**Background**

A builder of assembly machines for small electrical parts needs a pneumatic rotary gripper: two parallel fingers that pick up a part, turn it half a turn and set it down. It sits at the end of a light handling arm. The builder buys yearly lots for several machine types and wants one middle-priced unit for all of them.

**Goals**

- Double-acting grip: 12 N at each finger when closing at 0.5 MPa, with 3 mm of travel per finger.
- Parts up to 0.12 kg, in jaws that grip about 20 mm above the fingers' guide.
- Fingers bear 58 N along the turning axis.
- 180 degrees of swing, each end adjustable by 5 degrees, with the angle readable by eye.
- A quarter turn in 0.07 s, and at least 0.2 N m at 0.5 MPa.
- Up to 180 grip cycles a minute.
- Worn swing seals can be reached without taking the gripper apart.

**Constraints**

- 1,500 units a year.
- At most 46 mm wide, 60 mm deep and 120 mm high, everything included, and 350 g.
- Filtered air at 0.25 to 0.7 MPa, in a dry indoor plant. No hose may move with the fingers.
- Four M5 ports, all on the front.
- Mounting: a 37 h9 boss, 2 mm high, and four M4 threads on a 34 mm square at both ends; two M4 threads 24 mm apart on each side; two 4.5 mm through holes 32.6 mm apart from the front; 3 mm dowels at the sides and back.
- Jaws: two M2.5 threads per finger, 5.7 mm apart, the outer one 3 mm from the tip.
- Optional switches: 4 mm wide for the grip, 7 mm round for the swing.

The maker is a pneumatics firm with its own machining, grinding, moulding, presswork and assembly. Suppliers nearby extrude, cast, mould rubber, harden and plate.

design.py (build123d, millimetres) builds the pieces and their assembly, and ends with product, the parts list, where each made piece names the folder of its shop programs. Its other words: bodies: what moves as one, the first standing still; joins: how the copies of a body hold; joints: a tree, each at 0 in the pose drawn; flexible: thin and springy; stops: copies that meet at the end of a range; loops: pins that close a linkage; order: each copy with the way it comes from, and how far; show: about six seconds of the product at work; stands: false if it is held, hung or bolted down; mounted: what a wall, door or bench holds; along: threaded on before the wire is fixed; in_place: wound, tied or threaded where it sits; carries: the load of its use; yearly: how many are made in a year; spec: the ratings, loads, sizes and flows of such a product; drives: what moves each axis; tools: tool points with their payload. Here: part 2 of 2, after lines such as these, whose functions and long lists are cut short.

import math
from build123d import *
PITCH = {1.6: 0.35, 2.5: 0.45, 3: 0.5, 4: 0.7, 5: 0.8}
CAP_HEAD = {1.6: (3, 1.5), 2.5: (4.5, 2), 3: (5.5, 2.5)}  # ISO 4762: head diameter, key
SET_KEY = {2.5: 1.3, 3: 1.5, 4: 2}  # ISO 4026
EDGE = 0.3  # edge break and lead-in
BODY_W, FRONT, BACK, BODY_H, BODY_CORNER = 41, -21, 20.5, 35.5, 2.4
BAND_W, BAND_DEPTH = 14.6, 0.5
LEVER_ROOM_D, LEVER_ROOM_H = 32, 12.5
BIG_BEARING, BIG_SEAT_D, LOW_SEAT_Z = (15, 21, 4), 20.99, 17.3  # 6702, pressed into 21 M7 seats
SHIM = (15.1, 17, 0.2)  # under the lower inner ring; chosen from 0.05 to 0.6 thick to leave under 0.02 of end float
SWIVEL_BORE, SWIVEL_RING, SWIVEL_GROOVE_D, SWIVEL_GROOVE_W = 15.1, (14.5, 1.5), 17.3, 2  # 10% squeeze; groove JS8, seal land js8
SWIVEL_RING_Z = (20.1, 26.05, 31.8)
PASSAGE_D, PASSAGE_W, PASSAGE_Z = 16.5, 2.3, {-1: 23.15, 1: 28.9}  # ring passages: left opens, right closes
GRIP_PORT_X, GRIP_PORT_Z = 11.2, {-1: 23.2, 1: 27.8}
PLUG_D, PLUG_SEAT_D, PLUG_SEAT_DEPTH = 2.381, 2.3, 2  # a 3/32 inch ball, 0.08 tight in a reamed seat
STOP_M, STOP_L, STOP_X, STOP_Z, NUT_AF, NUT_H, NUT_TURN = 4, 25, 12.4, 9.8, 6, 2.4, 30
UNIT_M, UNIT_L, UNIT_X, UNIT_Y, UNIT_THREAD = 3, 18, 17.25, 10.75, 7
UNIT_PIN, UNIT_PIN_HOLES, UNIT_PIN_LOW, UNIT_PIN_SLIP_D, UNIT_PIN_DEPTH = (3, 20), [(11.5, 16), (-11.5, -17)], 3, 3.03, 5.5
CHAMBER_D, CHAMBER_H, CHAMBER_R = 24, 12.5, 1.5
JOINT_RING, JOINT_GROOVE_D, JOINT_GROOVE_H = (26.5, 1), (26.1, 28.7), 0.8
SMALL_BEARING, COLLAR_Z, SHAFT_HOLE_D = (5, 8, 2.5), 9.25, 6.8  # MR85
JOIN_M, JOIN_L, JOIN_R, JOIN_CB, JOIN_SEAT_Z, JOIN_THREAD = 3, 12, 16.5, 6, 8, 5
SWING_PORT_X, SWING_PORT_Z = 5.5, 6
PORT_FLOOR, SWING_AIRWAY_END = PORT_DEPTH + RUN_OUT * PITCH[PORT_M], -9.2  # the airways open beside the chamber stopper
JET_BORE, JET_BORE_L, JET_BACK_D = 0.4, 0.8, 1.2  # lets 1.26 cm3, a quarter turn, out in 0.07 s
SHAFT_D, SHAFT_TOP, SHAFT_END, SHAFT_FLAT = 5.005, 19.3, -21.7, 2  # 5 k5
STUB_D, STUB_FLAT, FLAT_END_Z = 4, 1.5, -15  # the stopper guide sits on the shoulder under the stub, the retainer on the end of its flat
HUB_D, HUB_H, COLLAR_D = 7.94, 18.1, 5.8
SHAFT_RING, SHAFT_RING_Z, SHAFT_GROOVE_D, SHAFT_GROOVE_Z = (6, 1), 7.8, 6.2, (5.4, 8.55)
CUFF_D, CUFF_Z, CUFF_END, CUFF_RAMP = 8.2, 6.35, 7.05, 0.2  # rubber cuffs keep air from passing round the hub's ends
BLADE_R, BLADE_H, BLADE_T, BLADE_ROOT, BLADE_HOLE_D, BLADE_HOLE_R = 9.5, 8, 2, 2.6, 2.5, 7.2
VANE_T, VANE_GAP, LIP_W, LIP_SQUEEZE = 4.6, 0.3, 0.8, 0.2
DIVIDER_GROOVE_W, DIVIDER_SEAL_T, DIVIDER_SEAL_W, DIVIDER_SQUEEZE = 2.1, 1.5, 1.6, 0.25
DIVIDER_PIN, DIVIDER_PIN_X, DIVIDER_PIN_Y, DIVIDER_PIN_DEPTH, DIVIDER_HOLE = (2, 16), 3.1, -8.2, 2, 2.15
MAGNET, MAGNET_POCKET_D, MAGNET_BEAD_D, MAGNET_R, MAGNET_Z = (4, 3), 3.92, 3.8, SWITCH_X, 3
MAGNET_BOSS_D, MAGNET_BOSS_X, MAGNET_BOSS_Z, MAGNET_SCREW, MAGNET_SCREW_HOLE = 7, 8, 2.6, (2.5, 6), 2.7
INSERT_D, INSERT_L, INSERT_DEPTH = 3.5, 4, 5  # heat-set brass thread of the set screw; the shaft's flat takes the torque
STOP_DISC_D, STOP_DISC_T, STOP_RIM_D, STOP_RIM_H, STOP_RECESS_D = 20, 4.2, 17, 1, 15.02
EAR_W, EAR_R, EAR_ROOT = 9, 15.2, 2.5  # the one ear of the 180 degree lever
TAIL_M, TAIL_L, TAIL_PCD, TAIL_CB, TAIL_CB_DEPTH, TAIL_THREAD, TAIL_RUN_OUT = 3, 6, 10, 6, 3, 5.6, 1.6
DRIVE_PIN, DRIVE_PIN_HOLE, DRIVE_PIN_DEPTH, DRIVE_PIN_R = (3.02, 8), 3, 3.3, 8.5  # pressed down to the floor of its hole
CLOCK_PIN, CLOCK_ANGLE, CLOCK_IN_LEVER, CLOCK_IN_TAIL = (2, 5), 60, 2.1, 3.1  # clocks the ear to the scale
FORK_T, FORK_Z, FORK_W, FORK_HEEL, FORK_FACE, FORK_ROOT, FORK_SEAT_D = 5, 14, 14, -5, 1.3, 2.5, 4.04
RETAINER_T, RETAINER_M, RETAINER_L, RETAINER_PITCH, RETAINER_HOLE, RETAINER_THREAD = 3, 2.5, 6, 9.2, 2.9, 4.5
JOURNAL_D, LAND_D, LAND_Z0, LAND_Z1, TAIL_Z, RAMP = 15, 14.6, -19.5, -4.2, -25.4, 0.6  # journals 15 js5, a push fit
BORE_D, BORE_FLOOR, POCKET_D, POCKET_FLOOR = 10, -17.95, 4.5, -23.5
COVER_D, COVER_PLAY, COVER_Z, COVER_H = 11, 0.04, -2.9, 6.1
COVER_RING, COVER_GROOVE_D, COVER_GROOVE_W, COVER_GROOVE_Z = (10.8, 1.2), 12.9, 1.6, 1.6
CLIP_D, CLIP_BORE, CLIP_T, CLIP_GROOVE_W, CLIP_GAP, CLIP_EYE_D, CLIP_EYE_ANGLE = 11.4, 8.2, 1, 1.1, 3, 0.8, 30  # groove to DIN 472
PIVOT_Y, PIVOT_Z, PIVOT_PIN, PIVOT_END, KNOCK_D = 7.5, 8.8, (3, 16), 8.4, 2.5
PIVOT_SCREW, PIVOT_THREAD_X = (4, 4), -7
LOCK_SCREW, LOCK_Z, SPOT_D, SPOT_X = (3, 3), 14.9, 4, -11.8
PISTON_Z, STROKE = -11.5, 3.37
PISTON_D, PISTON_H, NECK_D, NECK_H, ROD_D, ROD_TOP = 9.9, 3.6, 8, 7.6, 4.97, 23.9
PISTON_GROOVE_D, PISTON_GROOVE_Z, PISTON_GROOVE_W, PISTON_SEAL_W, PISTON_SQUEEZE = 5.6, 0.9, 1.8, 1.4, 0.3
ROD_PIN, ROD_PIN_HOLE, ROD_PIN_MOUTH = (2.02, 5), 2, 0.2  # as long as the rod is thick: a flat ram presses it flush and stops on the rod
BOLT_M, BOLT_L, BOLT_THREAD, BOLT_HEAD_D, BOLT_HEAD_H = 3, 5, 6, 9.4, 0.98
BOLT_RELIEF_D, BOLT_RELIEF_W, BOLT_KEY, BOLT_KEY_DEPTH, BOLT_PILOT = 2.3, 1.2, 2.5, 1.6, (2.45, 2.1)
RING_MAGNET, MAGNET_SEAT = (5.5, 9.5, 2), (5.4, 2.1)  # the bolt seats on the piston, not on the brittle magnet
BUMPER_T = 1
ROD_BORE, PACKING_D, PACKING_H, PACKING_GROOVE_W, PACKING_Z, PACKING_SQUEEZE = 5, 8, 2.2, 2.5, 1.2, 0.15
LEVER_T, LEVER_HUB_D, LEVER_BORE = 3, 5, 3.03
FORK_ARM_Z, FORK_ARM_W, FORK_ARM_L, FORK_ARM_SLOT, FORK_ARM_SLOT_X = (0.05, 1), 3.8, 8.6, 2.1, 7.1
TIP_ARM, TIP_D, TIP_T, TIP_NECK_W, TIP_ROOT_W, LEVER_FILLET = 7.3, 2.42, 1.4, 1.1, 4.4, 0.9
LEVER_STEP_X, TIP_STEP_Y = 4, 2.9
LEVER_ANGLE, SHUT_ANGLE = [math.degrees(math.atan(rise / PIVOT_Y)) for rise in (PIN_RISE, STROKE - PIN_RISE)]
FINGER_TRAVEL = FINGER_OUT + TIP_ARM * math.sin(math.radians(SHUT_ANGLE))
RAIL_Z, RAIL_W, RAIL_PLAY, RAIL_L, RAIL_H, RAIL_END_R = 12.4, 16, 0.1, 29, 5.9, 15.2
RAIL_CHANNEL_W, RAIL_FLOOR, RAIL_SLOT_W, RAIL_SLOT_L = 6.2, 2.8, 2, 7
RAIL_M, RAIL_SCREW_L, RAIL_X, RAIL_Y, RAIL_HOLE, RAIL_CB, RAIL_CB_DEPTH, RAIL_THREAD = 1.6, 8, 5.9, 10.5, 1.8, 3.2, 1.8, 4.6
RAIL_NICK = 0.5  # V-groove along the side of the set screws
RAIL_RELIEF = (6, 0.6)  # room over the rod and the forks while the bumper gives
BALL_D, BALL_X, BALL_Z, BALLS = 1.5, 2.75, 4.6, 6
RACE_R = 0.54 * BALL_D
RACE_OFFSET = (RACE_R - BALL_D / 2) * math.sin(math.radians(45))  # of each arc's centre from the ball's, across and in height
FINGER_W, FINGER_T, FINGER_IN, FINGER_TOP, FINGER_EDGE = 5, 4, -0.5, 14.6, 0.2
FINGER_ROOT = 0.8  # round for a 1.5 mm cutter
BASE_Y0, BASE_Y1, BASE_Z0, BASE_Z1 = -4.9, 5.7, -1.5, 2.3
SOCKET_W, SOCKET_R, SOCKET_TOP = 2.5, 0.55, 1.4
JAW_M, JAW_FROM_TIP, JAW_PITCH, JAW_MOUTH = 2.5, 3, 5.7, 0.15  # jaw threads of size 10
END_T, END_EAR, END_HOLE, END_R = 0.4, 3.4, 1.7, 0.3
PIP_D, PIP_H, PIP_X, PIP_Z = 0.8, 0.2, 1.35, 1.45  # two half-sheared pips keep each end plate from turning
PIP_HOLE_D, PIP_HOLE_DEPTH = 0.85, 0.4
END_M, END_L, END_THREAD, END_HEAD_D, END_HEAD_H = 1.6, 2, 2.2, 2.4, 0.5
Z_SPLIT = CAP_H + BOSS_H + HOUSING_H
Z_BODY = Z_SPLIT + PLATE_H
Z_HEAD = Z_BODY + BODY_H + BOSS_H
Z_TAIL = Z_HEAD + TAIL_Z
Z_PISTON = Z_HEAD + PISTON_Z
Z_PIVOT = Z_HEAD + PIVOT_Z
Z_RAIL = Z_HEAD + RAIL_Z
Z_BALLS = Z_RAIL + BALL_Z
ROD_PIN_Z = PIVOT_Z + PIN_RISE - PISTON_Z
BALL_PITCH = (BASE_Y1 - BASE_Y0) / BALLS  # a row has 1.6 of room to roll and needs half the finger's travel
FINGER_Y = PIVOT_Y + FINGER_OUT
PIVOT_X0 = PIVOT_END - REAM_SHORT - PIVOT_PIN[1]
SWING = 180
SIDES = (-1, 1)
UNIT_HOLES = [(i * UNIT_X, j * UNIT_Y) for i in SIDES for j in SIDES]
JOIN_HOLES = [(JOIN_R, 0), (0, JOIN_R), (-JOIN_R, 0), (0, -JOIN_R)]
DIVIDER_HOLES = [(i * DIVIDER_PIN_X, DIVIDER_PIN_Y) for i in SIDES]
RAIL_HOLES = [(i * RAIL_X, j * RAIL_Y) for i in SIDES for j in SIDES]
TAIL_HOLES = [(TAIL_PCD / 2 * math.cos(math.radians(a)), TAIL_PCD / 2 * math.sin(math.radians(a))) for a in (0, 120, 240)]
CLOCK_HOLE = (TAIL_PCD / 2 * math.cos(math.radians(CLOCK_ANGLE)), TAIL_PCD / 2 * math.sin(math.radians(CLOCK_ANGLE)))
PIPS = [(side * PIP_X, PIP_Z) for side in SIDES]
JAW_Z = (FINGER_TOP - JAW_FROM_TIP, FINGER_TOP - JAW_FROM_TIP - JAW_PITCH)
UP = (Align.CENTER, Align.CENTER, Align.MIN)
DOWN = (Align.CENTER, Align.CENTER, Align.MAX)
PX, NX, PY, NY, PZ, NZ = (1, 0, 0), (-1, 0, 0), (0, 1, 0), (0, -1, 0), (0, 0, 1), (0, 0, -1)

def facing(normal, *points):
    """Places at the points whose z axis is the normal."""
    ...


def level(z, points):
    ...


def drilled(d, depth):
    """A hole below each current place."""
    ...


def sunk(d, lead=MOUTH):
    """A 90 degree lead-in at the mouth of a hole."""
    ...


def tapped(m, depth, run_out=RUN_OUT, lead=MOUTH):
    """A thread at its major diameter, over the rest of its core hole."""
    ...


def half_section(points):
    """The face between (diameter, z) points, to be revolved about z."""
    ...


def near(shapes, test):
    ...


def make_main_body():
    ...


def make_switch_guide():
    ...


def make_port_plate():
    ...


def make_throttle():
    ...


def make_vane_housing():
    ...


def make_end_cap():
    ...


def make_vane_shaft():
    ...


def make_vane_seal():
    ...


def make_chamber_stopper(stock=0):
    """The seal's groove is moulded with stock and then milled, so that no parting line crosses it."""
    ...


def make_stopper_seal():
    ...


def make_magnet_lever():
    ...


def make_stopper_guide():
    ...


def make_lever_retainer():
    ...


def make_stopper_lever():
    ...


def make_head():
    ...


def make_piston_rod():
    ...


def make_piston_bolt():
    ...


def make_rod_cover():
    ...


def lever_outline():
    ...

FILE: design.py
def make_finger_lever():
    with BuildPart() as lever:
        extrude(lever_outline(), LEVER_T / 2, both=True)
        # the forked arm is thinned to one side of the middle, so that both levers share the rod's slot and pin
        for z, way in zip(FORK_ARM_Z, (Align.MAX, Align.MIN)):
            with Locations((LEVER_STEP_X, 0, z)):
                Box(FORK_ARM_L, 2 * FORK_ARM_W, LEVER_T, align=(Align.MIN, Align.CENTER, way), mode=Mode.SUBTRACT)
        for side, way in ((1, Align.MIN), (-1, Align.MAX)):
            with Locations((0, TIP_STEP_Y, side * TIP_T / 2)):
                Box(2 * TIP_ROOT_W, TIP_ARM, LEVER_T, align=(Align.CENTER, Align.MIN, way), mode=Mode.SUBTRACT)
        Cylinder(LEVER_BORE / 2, LEVER_T, mode=Mode.SUBTRACT)
    return lever.part


def race_centres(z, way):
    """(x, z) of the two arcs of the right-hand raceway; way is 1 in the rail and -1 in a finger."""
    return [(BALL_X - way * RACE_OFFSET, z + rise * RACE_OFFSET) for rise in SIDES]


def raceways(z, way):
    with BuildSketch(Plane.XZ) as grooves:
        for centre, mode in zip(race_centres(z, way), (Mode.ADD, Mode.INTERSECT)):
            with Locations(centre):
                Circle(RACE_R, mode=mode)
        mirror(about=Plane.YZ)
    return grooves.sketch


def rail_outline():
    with BuildSketch() as outline:
        Rectangle(RAIL_W - RAIL_PLAY, RAIL_L)
        Circle(RAIL_END_R, mode=Mode.INTERSECT)
    return outline.sketch


def make_guide_rail():
    with BuildPart() as rail:
        extrude(rail_outline(), RAIL_H)
        chamfer(rail.edges().group_by(Axis.Z)[0], EDGE)
        with BuildSketch(Plane.XZ):
            with Locations((0, RAIL_FLOOR)):
                Rectangle(RAIL_CHANNEL_W, RAIL_H, align=(Align.CENTER, Align.MIN))
            with Locations((-RAIL_W / 2, LOCK_Z - RAIL_Z)):
                RegularPolygon(RAIL_NICK, 4)
        extrude(amount=RAIL_L, both=True, mode=Mode.SUBTRACT)
        extrude(raceways(BALL_Z, 1), RAIL_L, both=True, mode=Mode.SUBTRACT)
        with BuildSketch():
            with Locations([(0, side * PIVOT_Y) for side in SIDES]):
                SlotOverall(RAIL_SLOT_L, RAIL_SLOT_W, rotation=90)
        extrude(amount=RAIL_FLOOR, mode=Mode.SUBTRACT)
        with Locations(facing(NZ, (0, 0, 0))):
            drilled(*RAIL_RELIEF)
        with Locations(level(RAIL_H, RAIL_HOLES)):
            drilled(RAIL_HOLE, RAIL_H)
            drilled(RAIL_CB, RAIL_CB_DEPTH)
    return rail.part


def finger_outline(root=FINGER_ROOT):
    with BuildSketch(Plane.YZ) as outline:
        with Locations((BASE_Y0, BASE_Z0)):
            Rectangle(BASE_Y1 - BASE_Y0, BASE_Z1 - BASE_Z0, align=Align.MIN)
        with Locations((FINGER_IN, BASE_Z0)):
            Rectangle(FINGER_T, FINGER_TOP - BASE_Z0, align=Align.MIN)
        if root:
            fillet(near(outline.vertices(), lambda v: abs(v.Y - BASE_Z1) < 0.01 and BASE_Y0 + 1 < v.X < BASE_Y1 - 1), root)
        chamfer(outline.vertices().group_by(Axis.Y)[-1], EDGE)
    return outline.sketch


def socket_outline():
    with BuildSketch(Plane.XY.offset(BASE_Z0)) as outline:
        RectangleRounded(SOCKET_W, SOCKET_W, SOCKET_R)
    return outline.sketch


def make_finger():
    with BuildPart() as finger:
        extrude(finger_outline(), FINGER_W / 2, both=True)
        chamfer(finger.edges().group_by(Axis.X)[0] + finger.edges().group_by(Axis.X)[-1], FINGER_EDGE)
        extrude(raceways(0, -1), BASE_Y1 - BASE_Y0, both=True, mode=Mode.SUBTRACT)
        extrude(socket_outline(), SOCKET_TOP - BASE_Z0, mode=Mode.SUBTRACT)
        for normal, face, end in ((PY, FINGER_IN + FINGER_T, BASE_Y1), (NY, FINGER_IN, BASE_Y0)):
            with Locations(facing(normal, *[(0, face, z) for z in JAW_Z])):
                drilled(JAW_M, FINGER_T)
                sunk(JAW_M, JAW_MOUTH)
            with Locations(facing(normal, (0, end, 0))):
                tapped(END_M, END_THREAD, lead=0)
            with Locations(facing(normal, *[(x, end, z) for x, z in PIPS])):
                drilled(PIP_HOLE_D, PIP_HOLE_DEPTH)
    return finger.part


def end_plate_corners():
    """The outline in the flat; its ears stand in the rail's raceways and keep the balls in."""
    ear = END_EAR - FINGER_W / 2
    right = [(FINGER_W / 2, BASE_Z0), (FINGER_W / 2, -ear), (END_EAR, 0), (FINGER_W / 2, ear), (FINGER_W / 2, BASE_Z1)]
    return right + [(-x, y) for x, y in reversed(right)]


def make_end_plate():
    with BuildPart() as plate:
        with BuildSketch() as outline:
            Polygon(*end_plate_corners(), align=None)
            fillet(outline.vertices(), END_R)
            Circle(END_HOLE / 2, mode=Mode.SUBTRACT)
        extrude(amount=END_T)
        with Locations(level(0, PIPS)):
            Cylinder(PIP_D / 2, PIP_H, align=DOWN)
        with Locations(level(END_T, PIPS)):
            drilled(PIP_D, PIP_H)
    return plate.part


# ---------------------------------------------------------------- bought parts
def hex_socket(key, z, depth):
    with BuildPart() as socket:
        with BuildSketch(Plane.XY.offset(z)):
            RegularPolygon(key / 2, 6, major_radius=False)
        extrude(amount=-depth)
    return socket.part


def cap_screw(m, length):
    head, key = CAP_HEAD[m]
    with BuildPart() as screw:
        Cylinder(head / 2, m, align=UP)
        Cylinder(m / 2, length, align=DOWN)
        chamfer([screw.edges().sort_by(Axis.Z)[i] for i in (0, -1)], m / 10)
        add(hex_socket(key, m, 0.55 * m), mode=Mode.SUBTRACT)
    return screw.part


def set_screw(m, length):
    with BuildPart() as screw:
        Cylinder(m / 2, length, align=DOWN)
        chamfer(screw.edges().filter_by(GeomType.CIRCLE), 0.12 * m)
        add(hex_socket(SET_KEY[m], 0, min(length / 2, 2.5)), mode=Mode.SUBTRACT)
    return screw.part


def dowel(d, length):
    with BuildPart() as pin:
        Cylinder(d / 2, length, align=UP)
        chamfer(pin.edges().filter_by(GeomType.CIRCLE), d / 10)
    return pin.part


def o_ring(bore, cord):
    with BuildPart() as ring:
        Torus((bore + cord) / 2, cord / 2)
    return ring.part


def tube(bore, outside, height):
    with BuildPart() as ring:
        Cylinder(outside / 2, height, align=UP)
        Cylinder(bore / 2, height, align=UP, mode=Mode.SUBTRACT)
    return ring.part


def inner_ring(bore, outside, width):
    return tube(bore, bore + (outside - bore) * 0.35, width)


def outer_ring(bore, outside, width):
    return tube(bore + (outside - bore) * 0.35 + 0.1, outside, width)


def ball(d):
    with BuildPart() as steel:
        Sphere(d / 2)
    return steel.part


def make_lock_nut():
    with BuildPart() as nut:
        with BuildSketch():
            RegularPolygon(NUT_AF / 2, 6, major_radius=False)
        extrude(amount=NUT_H)
        revolve(half_section([(STOP_M, 0), (NUT_AF - 0.2, 0), (NUT_AF + 1.2, 0.45), (NUT_AF + 1.2, NUT_H - 0.45),
                              (NUT_AF - 0.2, NUT_H), (STOP_M, NUT_H)]), Axis.Z, mode=Mode.INTERSECT)
    return nut.part


def make_end_screw():
    with BuildPart() as screw:
        Cylinder(END_HEAD_D / 2, END_HEAD_H, align=UP)
        fillet(screw.edges().sort_by(Axis.Z)[-1], 0.3)
        Cylinder(END_M / 2, END_L, align=DOWN)
        with Locations((0, 0, END_HEAD_H)):
            for turn in (30, 120):
                Box(1.4, 0.35, 0.6, rotation=(0, 0, turn), align=DOWN, mode=Mode.SUBTRACT)
    return screw.part


def make_piston_seal():
    with BuildPart() as seal:
        with BuildSketch(Plane.XZ):
            with Locations((PISTON_GROOVE_D / 2, 0)):
                RectangleRounded((BORE_D - PISTON_GROOVE_D) / 2 + PISTON_SQUEEZE, PISTON_SEAL_W, 0.6, align=(Align.MIN, Align.CENTER))
        revolve(axis=Axis.Z)
    return seal.part


def make_rod_packing():
    """A U-packing; its lips face the pressure below."""
    inside, outside, middle = ROD_D - 2 * PACKING_SQUEEZE, PACKING_D + 2 * PACKING_SQUEEZE, (ROD_BORE + PACKING_D) / 2
    with BuildPart() as packing:
        revolve(half_section([(inside, 0.3), (inside + 0.8, 0), (middle - 0.3, 1.1), (middle + 0.3, 1.1), (outside - 0.8, 0), (outside, 0.3),
                              (PACKING_D - 0.1, PACKING_H), (ROD_BORE + 0.1, PACKING_H)]), Axis.Z)
    return packing.part


def make_circlip():
    with BuildPart() as clip:
        add(tube(CLIP_BORE, CLIP_D, CLIP_T))
        Box(CLIP_D, CLIP_GAP, 2 * CLIP_T, align=(Align.MIN, Align.CENTER, Align.CENTER), mode=Mode.SUBTRACT)
        with PolarLocations((CLIP_BORE + COVER_D) / 4, 2, -CLIP_EYE_ANGLE, 2 * CLIP_EYE_ANGLE, endpoint=True):
            Cylinder(CLIP_EYE_D / 2, CLIP_T, align=UP, mode=Mode.SUBTRACT)
    return clip.part


def make_insert():
    with BuildPart() as insert:
        Cylinder(INSERT_D / 2, INSERT_L, align=DOWN)
        drilled(MAGNET_SCREW[0], INSERT_L)
    return insert.part


def make_swing_magnet():
    with BuildPart() as magnet:
        Cylinder(MAGNET[0] / 2, MAGNET[1], align=UP)
        chamfer(magnet.edges().filter_by(GeomType.CIRCLE), 0.2)
    return magnet.part


# ---------------------------------------------------------------- assembly
def at(z, x=0, y=0):
    return Location((x, y, z))


def toward(normal, x, y, z):
    return facing(normal, (x, y, z))[0]


# Copy 1 of the paired pieces is the front one, copy 2 the rear one.
HALVES = (Rot(0, 0, 180), Rot(0, 0, 0))
FINGER_PLACES = [half * at(Z_BALLS, y=FINGER_Y) for half in HALVES]
LEVER_PLACES = [half * Plane(origin=(0, PIVOT_Y, Z_PIVOT), x_dir=NY, z_dir=NX).location * Rot(0, 0, LEVER_ANGLE) for half in HALVES]
END_PLACES = [finger * Plane(origin=(0, y, 0), x_dir=(-way, 0, 0), z_dir=(0, way, 0)).location
              for finger in FINGER_PLACES for y, way in ((BASE_Y0, -1), (BASE_Y1, 1))]
BALL_PLACES = [finger * Pos(side * BALL_X, BASE_Y0 + BALL_PITCH * (k + 0.5), 0) for finger in FINGER_PLACES for k in range(BALLS) for side in SIDES]
BIG_BEARING_Z = (Z_BODY + LOW_SEAT_Z - BIG_BEARING[2], Z_HEAD - BIG_BEARING[2])
SMALL_BEARING_Z = (Z_SPLIT - COLLAR_Z - SMALL_BEARING[2], Z_SPLIT + COLLAR_Z)
Z_FORK = Z_SPLIT + FORK_Z + FORK_T / 2
Z_MAGNET = Z_SPLIT + SHAFT_END + MAGNET_Z
Z_MAGNET_SCREW = Z_SPLIT + SHAFT_END + MAGNET_BOSS_Z
Z_ROD_PIN = Z_PISTON + ROD_PIN_Z
Z_COVER = Z_HEAD + COVER_Z

if __name__ == "__main__":
    finger, finger_lever, end_plate, end_screw = make_finger(), make_finger_lever(), make_end_plate(), make_end_screw()
    big_inner, big_outer = inner_ring(*BIG_BEARING), outer_ring(*BIG_BEARING)
    small_inner, small_outer = inner_ring(*SMALL_BEARING), outer_ring(*SMALL_BEARING)
    swivel_ring, shaft_ring, guide_ball, plug_ball = o_ring(*SWIVEL_RING), o_ring(*SHAFT_RING), ball(BALL_D), ball(PLUG_D)
    unit_screw, join_screw, tail_screw = cap_screw(UNIT_M, UNIT_L), cap_screw(JOIN_M, JOIN_L), cap_screw(TAIL_M, TAIL_L)
    retainer_screw, rail_screw = cap_screw(RETAINER_M, RETAINER_L), cap_screw(RAIL_M, RAIL_SCREW_L)
    adjusting_bolt, lock_nut = set_screw(STOP_M, STOP_L), make_lock_nut()
    pivot_screw, lock_screw = set_screw(*PIVOT_SCREW), set_screw(*LOCK_SCREW)
    pivot_pin, divider_pin, unit_pin, throttle = dowel(*PIVOT_PIN), dowel(*DIVIDER_PIN), dowel(*UNIT_PIN), make_throttle()
    assembly = Compound(children=[
        at(Z_BODY) * make_main_body(),  # Main body-1
        at(Z_BODY) * make_switch_guide(),  # Switch guide-1
        *[at(Z_BODY + z) * swivel_ring for z in SWIVEL_RING_Z],  # Swivel O-ring
        *[at(Z_BODY + PASSAGE_Z[s], x=s * (BODY_W / 2 - BAND_DEPTH - PLUG_D / 2 - 0.1)) * plug_ball for s in SIDES],  # Plug ball
        *[at(z) * big_outer for z in BIG_BEARING_Z],  # Cartridge bearing outer ring
        *[at(z) * big_inner for z in BIG_BEARING_Z],  # Cartridge bearing inner ring
        at(Z_TAIL + STOP_RIM_H) * tube(*SHIM),  # Bearing shim-1
        *[toward(NY, s * STOP_X, -EAR_W / 2 - STOP_L, Z_BODY + STOP_Z) * adjusting_bolt for s in SIDES],  # Adjusting bolt
        *[toward(NY, s * STOP_X, FRONT, Z_BODY + STOP_Z) * Rot(0, 0, NUT_TURN) * lock_nut for s in SIDES],  # Lock nut
        at(Z_SPLIT) * make_port_plate(),  # Port plate-1
        *[toward(PY, s * SWING_PORT_X, FRONT + PORT_FLOOR, Z_SPLIT + SWING_PORT_Z) * throttle for s in SIDES],  # Throttle
        at(Z_SPLIT) * make_vane_housing(),  # Vane housing-1
        at(0) * make_end_cap(),  # End cap-1
        at(Z_SPLIT - JOINT_GROOVE_H / 2) * o_ring(*JOINT_RING),  # Joint O-ring-1
        at(Z_SPLIT) * make_chamber_stopper(),  # Chamber stopper-1
        at(Z_SPLIT) * make_stopper_seal(),  # Stopper seal-1
        *[at(Z_SPLIT - DIVIDER_PIN[1] / 2, x, y) * divider_pin for x, y in DIVIDER_HOLES],  # Stopper dowel
        *[at(Z_SPLIT - UNIT_PIN_LOW, x, y) * unit_pin for x, y in UNIT_PIN_HOLES],  # Unit dowel
        *[at(z) * small_outer for z in SMALL_BEARING_Z],  # Shaft bearing outer ring
        *[at(z) * small_inner for z in SMALL_BEARING_Z],  # Shaft bearing inner ring
        *[at(Z_SPLIT + JOIN_SEAT_Z, x, y) * join_screw for x, y in JOIN_HOLES],  # Housing screw
        *[toward(NZ, x, y, Z_SPLIT) * unit_screw for x, y in UNIT_HOLES],  # Unit screw
        at(Z_SPLIT) * make_vane_shaft(),  # Vane shaft-1
        at(Z_SPLIT) * make_vane_seal(),  # Vane seal-1
        *[at(Z_SPLIT + s * SHAFT_RING_Z) * shaft_ring for s in SIDES],  # Shaft O-ring
        at(Z_SPLIT + SHAFT_END) * make_magnet_lever(),  # Magnet lever-1
        toward(PY, -MAGNET_R, -MAGNET[1] / 2, Z_MAGNET) * make_swing_magnet(),  # Swing magnet-1
        toward(PX, MAGNET_BOSS_X, 0, Z_MAGNET_SCREW) * make_insert(),  # Magnet lever insert-1
        toward(PX, SHAFT_FLAT + MAGNET_SCREW[1], 0, Z_MAGNET_SCREW) * set_screw(*MAGNET_SCREW),  # Magnet lever screw-1
        at(Z_SPLIT + FORK_Z) * make_stopper_guide(),  # Stopper guide-1
        Plane(origin=(STUB_FLAT, 0, Z_FORK), x_dir=PY, z_dir=PX).location * make_lever_retainer(),  # Lever retainer-1
        *[toward(PX, STUB_FLAT + RETAINER_T, s * RETAINER_PITCH / 2, Z_FORK) * retainer_screw for s in SIDES],  # Retainer screw
        at(Z_TAIL) * make_stopper_lever(),  # Stopper lever-1
        at(Z_TAIL - STOP_DISC_T + DRIVE_PIN_DEPTH - DRIVE_PIN[1], x=-DRIVE_PIN_R) * dowel(*DRIVE_PIN),  # Drive pin-1
        at(Z_TAIL - CLOCK_IN_LEVER, *CLOCK_HOLE) * dowel(*CLOCK_PIN),  # Lever dowel-1
        *[toward(NZ, x, y, Z_TAIL - STOP_DISC_T + TAIL_CB_DEPTH) * tail_screw for x, y in TAIL_HOLES],  # Lever screw
        at(Z_HEAD) * make_head(),  # Head-1
        at(Z_HEAD + COVER_GROOVE_Z) * o_ring(*COVER_RING),  # Cover O-ring-1
        at(Z_COVER) * make_rod_cover(),  # Rod cover-1
        at(Z_COVER + PACKING_Z + PACKING_GROOVE_W - PACKING_H) * make_rod_packing(),  # Rod packing-1
        at(Z_COVER + COVER_H) * make_circlip(),  # Circlip-1
        at(Z_PISTON) * make_piston_rod(),  # Piston rod-1
        at(Z_PISTON) * make_piston_bolt(),  # Piston bolt-1
        at(Z_PISTON - MAGNET_SEAT[1]) * tube(*RING_MAGNET),  # Ring magnet-1
        at(Z_PISTON + PISTON_GROOVE_Z + PISTON_GROOVE_W / 2) * make_piston_seal(),  # Piston seal-1
        at(Z_PISTON + NECK_H) * tube(ROD_BORE, NECK_D, BUMPER_T),  # Bumper-1
        toward(PX, -ROD_PIN[1] / 2, 0, Z_ROD_PIN) * dowel(*ROD_PIN),  # Rod pin-1
        *[place * finger_lever for place in LEVER_PLACES],  # Finger lever
        *[toward(PX, PIVOT_X0, s * PIVOT_Y, Z_PIVOT) * pivot_pin for s in SIDES],  # Pivot pin
        *[toward(NX, PIVOT_X0 - PIVOT_SCREW[1], s * PIVOT_Y, Z_PIVOT) * pivot_screw for s in SIDES],  # Pivot screw
        at(Z_RAIL) * make_guide_rail(),  # Guide rail-1
        *[at(Z_RAIL + RAIL_H - RAIL_CB_DEPTH, x, y) * rail_screw for x, y in RAIL_HOLES],  # Rail screw
        *[toward(NX, -(RAIL_W - RAIL_PLAY) / 2 - LOCK_SCREW[1], s * PIVOT_Y, Z_HEAD + LOCK_Z) * lock_screw for s in SIDES],  # Rail set screw
        *[place * finger for place in FINGER_PLACES],  # Finger
        *[place * end_plate for place in END_PLACES],  # End plate
        *[place * Pos(0, 0, END_T) * end_screw for place in END_PLACES],  # End plate screw
        *[place * guide_ball for place in BALL_PLACES],  # Guide ball
    ])


# ---------------------------------------------------------------- product
def copies(name, *numbers):
    return [f"{name}-{n}" for n in numbers]


def made(name, material, finish, **more):
    return {name: {"folder": name.lower().replace(" ", "_"), "material": material, "finish": finish, **more}}


def put(names, way, travel, **more):
    return {"put": [names] if isinstance(names, str) else names, "from": list(way), "travel": travel, **more}


def bearing(kind, n):
    return [f"{kind} bearing outer ring-{n}", f"{kind} bearing inner ring-{n}"]


def finger_parts(n):
    balls = range(2 * BALLS * (n - 1) + 1, 2 * BALLS * n + 1)
    return [f"Finger-{n}", *copies("End plate", 2 * n - 1, 2 * n), *copies("End plate screw", 2 * n - 1, 2 * n), *copies("Guide ball", *balls)]


def finger_steps(n, out):
    """A finger with its inner plate slides into the rail; the balls follow in pairs, then the outer plate."""
    inward, first = [-v for v in out], 2 * BALLS * (n - 1) + 1
    return [{"group": f"finger {n}", "steps": [{"put": [f"Finger-{n}"]}, put(f"End plate-{2 * n - 1}", inward, 6), put(f"End plate screw-{2 * n - 1}", inward, 6)]},
            put(f"@finger {n}", out, 16),
            *[put(copies("Guide ball", first + 2 * k, first + 2 * k + 1), out, 14) for k in range(BALLS)],
            put(f"End plate-{2 * n}", out, 6), put(f"End plate screw-{2 * n}", out, 6)]


def lever_way(side):
    """Along a lever's forked arm, from the rod outward."""
    return [0, side * math.cos(math.radians(LEVER_ANGLE)), -math.sin(math.radians(LEVER_ANGLE))]


BAR = 5  # rated pressure; 7 at most
PISTON_NEWTONS = BAR / 10 * math.pi / 4 * (BORE_D ** 2 - ROD_BORE ** 2)  # 29 N closing: 15 N at each finger, 12 after friction
VANE_TORQUE = BAR / 10 * CHAMBER_H * (CHAMBER_D ** 2 - HUB_D ** 2) / 8 / 1000  # 0.40 N m before seal friction
# Every seal that the swing drags is greased nitrile of 60 Shore A. A mm of it rubs with 0.008 N for each per cent of squeeze,
# and a ring under pressure with a twentieth of the air's thrust on it more.
RUB, THRUST_RUB = 0.8, 0.05
SWIVEL_GLAND, SHAFT_GLAND = (SWIVEL_GROOVE_D - LAND_D) / 2, (SMALL_BEARING[1] - SHAFT_GROOVE_D) / 2
LIP_STRAIN = LIP_SQUEEZE / (CHAMBER_D / 2 + LIP_SQUEEZE - BLADE_R)
RUBBING = [  # length, radius, squeeze
    (3 * math.pi * LAND_D, LAND_D / 2, 1 - SWIVEL_GLAND / SWIVEL_RING[1]),  # swivel rings
    (2 * math.pi * SMALL_BEARING[1], SMALL_BEARING[1] / 2, 1 - SHAFT_GLAND / SHAFT_RING[1]),  # shaft rings
    (2 * math.pi * SMALL_BEARING[1], SMALL_BEARING[1] / 2, 1 - 2 * SHAFT_GLAND / (CUFF_D - SHAFT_GROOVE_D)),  # cuffs
    (CHAMBER_H, CHAMBER_D / 2, LIP_STRAIN),  # vane lip on the wall
    (CHAMBER_D - HUB_D, (CHAMBER_D + HUB_D) / 4, LIP_STRAIN),  # vane lip on floor and ceiling
    (CHAMBER_H, HUB_D / 2, DIVIDER_SQUEEZE / DIVIDER_SEAL_W)]  # stopper seal on the hub
SEAL_DRAG = RUB * sum(length * radius * squeeze for length, radius, squeeze in RUBBING) / 1000  # 0.14 N m
AIR_DRAG = THRUST_RUB * BAR / 10 * math.pi * (SWIVEL_GLAND * LAND_D ** 2 + SHAFT_GLAND * SMALL_BEARING[1] ** 2) / 1000  # 0.03 N m, two rings of each kind


def swing_torque(bar):
    """N m left at the head: 0.05 at 2.5 bar, 0.24 at 5."""
    return round((VANE_TORQUE - AIR_DRAG) * bar / BAR - SEAL_DRAG, 2)


ANODISED, RESIN, NITRILE, STAINLESS = "#e4e4e2 anodised aluminium", "#b9b4ad plastic", "black rubber", "stainless steel"
SIDE_NAMES = ((1, "front", -1), (2, "rear", 1))

product = {
    "name": "Pneumatic rotary gripper, size 10, double acting, 180 degrees",
    "yearly": 1500,
    "pieces": {
        **made("Main body", "aluminium 6063-T6", ANODISED, threads=[
            {"male": False, "d": STOP_M, "pitch": PITCH[STOP_M], "from": [s * STOP_X, FRONT, STOP_Z], "to": [s * STOP_X, -LEVER_ROOM_D / 2, STOP_Z]} for s in SIDES]),
        **made("Port plate", "aluminium 6061-T6", ANODISED),
        **made("Throttle", "brass C360", "brass"),
        **made("Vane housing", "aluminium 6061-T6", ANODISED),
        **made("Head", "aluminium 6061-T6", "anodised aluminium"),
        **made("Switch guide", "acetal (POM)", RESIN),
        **made("End cap", "acetal (POM)", "#c6c4c1 plastic"),
        **made("Vane shaft", "stainless steel 303", STAINLESS),
        **made("Vane seal", "rubber NBR", NITRILE),
        **made("Chamber stopper", "PBT-GF30", "white plastic"),

        **made("Stopper seal", "rubber NBR", NITRILE),
        **made("Magnet lever", "acetal (POM)", "white plastic"),
        **made("Stopper guide", "stainless steel 420", STAINLESS),
        **made("Lever retainer", "steel C45", "zinc steel"),
        **made("Stopper lever", "steel C45", "blackened steel"),
        **made("Piston rod", "stainless steel 303", STAINLESS,
               threads=[{"male": False, "d": BOLT_M, "pitch": PITCH[BOLT_M], "from": [0, 0, 0], "to": [0, 0, BOLT_THREAD]}]),
        **made("Piston bolt", "stainless steel 303", STAINLESS,
               threads=[{"male": True, "d": BOLT_M, "pitch": PITCH[BOLT_M], "from": [0, 0, BOLT_RELIEF_W], "to": [0, 0, BOLT_L]}]),
        **made("Rod cover", "brass C360", "brass"),
        **made("Finger lever", "stainless steel 420", STAINLESS),
        **made("Guide rail", "stainless steel 420", STAINLESS),
        **made("Finger", "stainless steel 420", STAINLESS),
        **made("End plate", "stainless steel 304", STAINLESS),
        **{f"Cartridge bearing {ring} ring": {"bought": "ball bearing 6702ZZ 15 x 21 x 4", "material": "bearing steel 100Cr6", "finish": "steel", "grams": grams}
           for ring, grams in (("outer", 2.1), ("inner", 1.3))},
        **{f"Shaft bearing {ring} ring": {"bought": "ball bearing MR85ZZ 5 x 8 x 2.5", "material": "bearing steel 100Cr6", "finish": "steel", "grams": grams}
           for ring, grams in (("outer", 0.25), ("inner", 0.15))},
        "Bearing shim": {"bought": "precision shim ring {} x {} x {}".format(*SHIM), "material": "stainless steel 304", "finish": STAINLESS, "grams": 0.08},
        # The swivel and shaft rings are 60 Shore A, as are the vane's seal and the stopper's
        **{name: {"bought": f"ORING {bore}x{cord}", "material": "rubber NBR"} for name, (bore, cord) in
           (("Swivel O-ring", SWIVEL_RING), ("Shaft O-ring", SHAFT_RING), ("Joint O-ring", JOINT_RING), ("Cover O-ring", COVER_RING))},
        **{name: {"bought": f"ISO4762 M{m}x{length}", "finish": STAINLESS} for name, m, length in
           (("Unit screw", UNIT_M, UNIT_L), ("Housing screw", JOIN_M, JOIN_L), ("Retainer screw", RETAINER_M, RETAINER_L), ("Rail screw", RAIL_M, RAIL_SCREW_L))},
        "Lever screw": {"bought": f"ISO4762 M{TAIL_M}x{TAIL_L}", "finish": "blackened steel"},
        **{name: {"bought": f"ISO4026 M{m}x{length}", "finish": "nickel"} for name, (m, length) in
           (("Adjusting bolt", (STOP_M, STOP_L)), ("Pivot screw", PIVOT_SCREW), ("Rail set screw", LOCK_SCREW), ("Magnet lever screw", MAGNET_SCREW))},
        **{name: {"bought": f"ISO2338 {d}x{length}"} for name, (d, length) in
           (("Stopper dowel", DIVIDER_PIN), ("Unit dowel", UNIT_PIN), ("Lever dowel", CLOCK_PIN))},
        "Pivot pin": {"bought": f"hardened needle roller {PIVOT_PIN[0]} x {PIVOT_PIN[1]}", "material": "bearing steel 100Cr6", "finish": "steel", "grams": 0.9},
        **{name: {"bought": f"hardened oversize dowel pin {d} x {length}", "material": "bearing steel 100Cr6", "finish": "steel", "grams": grams}
           for name, (d, length), grams in (("Rod pin", ROD_PIN, 0.12), ("Drive pin", DRIVE_PIN, 0.44))},
        "Lock nut": {"bought": f"small hexagon nut M{STOP_M}, {NUT_AF} across flats, {NUT_H} thick", "material": "steel", "finish": "nickel", "grams": 0.35,
                     "threads": [{"male": False, "d": STOP_M, "pitch": PITCH[STOP_M], "from": [0, 0, 0], "to": [0, 0, NUT_H]}]},
        "Guide ball": {"bought": f"BALL {BALL_D}"},
        "Plug ball": {"bought": f"BALL {PLUG_D}"},
        "Magnet lever insert": {"bought": f"INSERT M{MAGNET_SCREW[0]}x{INSERT_L}"},
        "Swing magnet": {"bought": f"MAGNET {MAGNET[0]}x{MAGNET[1]}"},
        "Ring magnet": {"bought": "ring magnet 9.5 x 5.5 x 2, nickel-plated NdFeB", "material": "steel", "finish": "nickel", "grams": 0.7},
        "End plate screw": {"bought": f"JCIS 10-70 cross-recessed pan head screw M{END_M}x{END_L}", "material": "stainless steel 304", "finish": STAINLESS, "grams": 0.05,
                            "threads": [{"male": True, "d": END_M, "pitch": PITCH[END_M], "from": [0, 0, 0], "to": [0, 0, -END_L]}]},
        "Piston seal": {"bought": "pneumatic piston seal 10 x 5.6 x 1.4, NBR", "material": "rubber NBR", "finish": NITRILE, "grams": 0.1},
        "Rod packing": {"bought": "pneumatic rod seal, U-packing 5 x 8 x 2.2, NBR", "material": "rubber NBR", "finish": NITRILE, "grams": 0.1},
        "Bumper": {"bought": "urethane rubber washer 5 x 8 x 1", "material": "rubber", "finish": "#d9b25a rubber", "grams": 0.03},
        "Circlip": {"bought": "inverted circlip for an 11 mm bore", "material": "spring steel", "finish": "blackened steel", "grams": 0.3, "flexible": True},
    },
    "bodies": {
        "frame": ["Main body-1"],
        "cartridge": ["Head-1", "Cover O-ring-1", "Rod cover-1", "Rod packing-1", "Circlip-1", "Guide rail-1", "Stopper lever-1", "Drive pin-1", "Lever dowel-1",
                      *copies("Pivot pin", 1, 2), *copies("Pivot screw", 1, 2), *copies("Rail screw", 1, 2, 3, 4), *copies("Rail set screw", 1, 2),
                      *copies("Lever screw", 1, 2, 3), *copies("Cartridge bearing inner ring", 1, 2), "Bearing shim-1"],
        "vane": ["Vane shaft-1", "Vane seal-1", "Magnet lever-1", "Swing magnet-1", "Magnet lever insert-1", "Magnet lever screw-1", "Stopper guide-1", "Lever retainer-1",
                 *copies("Retainer screw", 1, 2), *copies("Shaft O-ring", 1, 2), *copies("Shaft bearing inner ring", 1, 2)],
        "piston": ["Piston rod-1", "Piston bolt-1", "Ring magnet-1", "Piston seal-1", "Bumper-1", "Rod pin-1"],
        **{f"{name} lever": [f"Finger lever-{n}"] for n, name, _ in SIDE_NAMES},
        **{f"{name} finger": finger_parts(n) for n, name, _ in SIDE_NAMES},
    },
    # The piston bolt and all screws that turn with cartridge or vane go in with thread locker, which isn't listed
    "joins": [
        *[[f"Plug ball-{n}", "Main body-1", "press"] for n in (1, 2)],
        *[[f"Throttle-{n}", "Port plate-1", "press"] for n in (1, 2)],
        *[[f"Cartridge bearing outer ring-{n}", "Main body-1", "press"] for n in (1, 2)],
        *[[f"Shaft bearing inner ring-{n}", "Vane shaft-1", "press"] for n in (1, 2)],
        ["End cap-1", "Vane housing-1", "snap"],
        ["Vane seal-1", "Vane shaft-1", "overmould"],
        ["Swing magnet-1", "Magnet lever-1", "press"],
        ["Magnet lever insert-1", "Magnet lever-1", "press"],
        ["Drive pin-1", "Stopper lever-1", "press"],
        ["Rod pin-1", "Piston rod-1", "press"],
    ],
    "joints": [
        {"name": "swing", "type": "hinge", "on": "frame", "moves": "cartridge", "at": [0, 0, Z_HEAD], "axis": list(NZ), "range": [0, SWING]},
        {"name": "vane", "type": "hinge", "on": "frame", "moves": "vane", "at": [0, 0, Z_SPLIT], "axis": list(NZ)},
        {"name": "grip", "type": "slide", "on": "cartridge", "moves": "piston", "at": [0, 0, Z_PISTON], "axis": list(NZ), "range": [0, STROKE]},
        *[{"name": f"{name} lever", "type": "hinge", "on": "cartridge", "moves": f"{name} lever", "at": [0, side * PIVOT_Y, Z_PIVOT], "axis": [side, 0, 0]}
          for _, name, side in SIDE_NAMES],
        *[{"name": f"{name} finger", "type": "slide", "on": "cartridge", "moves": f"{name} finger", "at": [0, side * FINGER_Y, Z_BALLS], "axis": [0, -side, 0]}
          for _, name, side in SIDE_NAMES],
    ],
    "loops": [
        {"type": "slot", "between": ["vane", "cartridge"], "at": [-DRIVE_PIN_R, 0, Z_FORK + 1], "axis": list(PZ), "along": list(PX)},
        *[{"type": "slot", "between": [f"{name} lever", "piston"], "at": [0, 0, Z_ROD_PIN], "axis": list(PX), "along": lever_way(side)}
          for _, name, side in SIDE_NAMES],
        *[{"type": "slot", "between": [f"{name} finger", f"{name} lever"], "axis": list(PX), "along": list(PZ),
           "at": [0, side * FINGER_Y, Z_PIVOT + TIP_ARM * math.cos(math.radians(LEVER_ANGLE))]} for _, name, side in SIDE_NAMES],
    ],
    "stops": [
        {"joint": "swing", "at": 0, "between": ["Stopper lever-1", "Adjusting bolt-1"]},
        {"joint": "swing", "at": SWING, "between": ["Stopper lever-1", "Adjusting bolt-2"]},
        {"joint": "grip", "at": 0, "between": ["Bumper-1", "Rod cover-1"]},
        {"joint": "grip", "at": STROKE, "between": ["Piston bolt-1", "Head-1"]},
    ],
    # Supply: air at 0.25 to 0.7 MPa from two 5/2 valves of the host machine, which also stops it. Ports A and B feed the vane,
    # the left finger port opens and the right one closes. The unit has no electrics; its two magnets serve optional switches.
    "drives": [
        {"joint": "swing", "by": ["Vane housing-1", "Vane shaft-1"], "rated": swing_torque(BAR), "peak": swing_torque(7), "speed": 1280},
        {"joint": "grip", "by": ["Head-1", "Piston rod-1"], "rated": round(PISTON_NEWTONS), "peak": round(PISTON_NEWTONS * 7 / BAR), "speed": 50},
    ],
    "tools": [{"on": "Guide rail-1", "at": [0, 0, Z_BALLS + JAW_Z[0]], "payload_kg": 0.12}],
    "order": [
        {"put": ["Main body-1"]},
        put("Plug ball-1", NX, 6), put("Plug ball-2", PX, 6),
        *[put(f"Swivel O-ring-{n}", PZ, 22) for n in (1, 2, 3)],
        put(bearing("Cartridge", 1), NZ, 20), put(bearing("Cartridge", 2), PZ, 10),
        put("Switch guide-1", NZ, 38),
        {"group": "cartridge", "steps": [
            {"put": ["Head-1"]},
            put("Cover O-ring-1", PZ, 20),
            {"group": "piston", "steps": [
                {"put": ["Piston rod-1"]}, put("Piston seal-1", NZ, 6), put("Bumper-1", PZ, 20),
                put("Ring magnet-1", NZ, 6), put("Piston bolt-1", NZ, 10),
                {"group": "rod cover", "steps": [{"put": ["Rod cover-1"]}, put("Rod packing-1", NZ, 6)]},
                put("@rod cover", PZ, 18), put("Rod pin-1", PX, 8)]},
            put("@piston", PZ, 36),
            put("Circlip-1", PZ, 18),
            *[{"put": [f"Finger lever-{n}"], "path": [[2.4 * v for v in lever_way(side)], [0, 0, 16]]} for n, _, side in SIDE_NAMES],
            put(copies("Pivot pin", 1, 2), NX, 26), put(copies("Pivot screw", 1, 2), NX, 10),
            {"group": "guide", "steps": [{"put": ["Guide rail-1"]}, *finger_steps(1, NY), *finger_steps(2, PY)]},
            put("@guide", PZ, 12),
            put(copies("Rail screw", 1, 2, 3, 4), PZ, 14), put(copies("Rail set screw", 1, 2), NX, 10)]},
        put("@cartridge", PZ, 30),
        put("Bearing shim-1", NZ, 16), put("Lever dowel-1", NZ, 18),
        {"group": "stopper lever", "steps": [{"put": ["Stopper lever-1"]}, put("Drive pin-1", NZ, 8)]},
        put("@stopper lever", NZ, 16),
        put(copies("Lever screw", 1, 2, 3), NZ, 20),
        # With the ear turned against the left bolt, the drive pin stands where the fork will meet it
        put(copies("Adjusting bolt", 1, 2), NY, 20), put(copies("Lock nut", 1, 2), NY, 12),
        {"group": "rotary unit", "steps": [
            {"put": ["Vane housing-1"]},
            put(copies("Stopper dowel", 1, 2), PZ, 12), put(copies("Unit dowel", 1, 2), PZ, 8), put("Joint O-ring-1", PZ, 20),
            {"group": "vane", "steps": [
                {"put": ["Vane shaft-1"]}, {"put": ["Vane seal-1"], "in_place": "poured"}, put("Shaft O-ring-1", NZ, 18), put("Shaft O-ring-2", PZ, 16),
                put(bearing("Shaft", 1), NZ, 16), put(bearing("Shaft", 2), PZ, 14)]},
            put("@vane", PZ, 34),
            {"group": "chamber stopper", "steps": [{"put": ["Chamber stopper-1"]}, put("Stopper seal-1", PX, 10)]},
            put("@chamber stopper", PZ, 28),
            {"group": "port plate", "steps": [{"put": ["Port plate-1"]}, put(copies("Throttle", 1, 2), NY, 12)]},
            put("@port plate", PZ, 24),
            put(copies("Housing screw", 1, 2, 3, 4), PZ, 20),
            put("Stopper guide-1", PZ, 10), put("Lever retainer-1", PX, 8), put(copies("Retainer screw", 1, 2), PX, 10),
            {"group": "magnet lever", "steps": [{"put": ["Magnet lever-1"]}, put("Magnet lever insert-1", PX, 6), put("Swing magnet-1", PY, 6)]},
            put("@magnet lever", NZ, 10), put("Magnet lever screw-1", PX, 6),
            put("End cap-1", NZ, 12)]},
        put("@rotary unit", NZ, 14),
        put(copies("Unit screw", 1, 2, 3, 4), NZ, 36),
    ],
    "show": [
        {"move": {"grip": STROKE}, "seconds": 0.6}, {"move": {"swing": SWING}, "seconds": 1.8},
        {"move": {"grip": 0}, "seconds": 0.6}, {"move": {"grip": STROKE}, "seconds": 0.6},
        {"move": {"swing": 0}, "seconds": 1.8}, {"move": {"grip": 0}, "seconds": 0.6},
    ],
    "carries": [{"on": copies("Finger", 1, 2), "newtons": 58}],
    "stands": False,
    "mounted": ["Main body-1"],
    "spec": {
        "grams": 305,
        "size": [BODY_W, None, Z_BALLS + FINGER_TOP],
        "mates": [["Main body-1", "M5"], ["Port plate-1", "M5"], ["Main body-1", "M4"], ["Vane housing-1", "M4"], ["Finger-1", "M2.5"]],
        "work": [{"drive": "grip", "by": "fluid", "out": "front finger", "travel": round(FINGER_TRAVEL, 1), "newtons": 12, "rated": round(PISTON_NEWTONS)}],
        "loads": [{"in": "Head-1", "bar": 7}, {"in": "Vane housing-1", "bar": 7}],
        "flows": [
            *[{"of": "air", "bar": BAR, "in": [s * SWING_PORT_X, FRONT + 1, Z_SPLIT + SWING_PORT_Z], "out": [s * 8, -5, Z_SPLIT], "bore": JET_BORE} for s in SIDES],
            {"of": "air", "bar": BAR, "in": [-GRIP_PORT_X, FRONT + 1, Z_BODY + GRIP_PORT_Z[-1]], "out": [0, 0, Z_HEAD + BORE_FLOOR + 1], "bore": 0.6},
            {"of": "air", "bar": BAR, "in": [GRIP_PORT_X, FRONT + 1, Z_BODY + GRIP_PORT_Z[1]], "out": [(NECK_D + BORE_D) / 4, 0, Z_PISTON + NECK_H - 2], "bore": 0.6},
        ],
    },
}
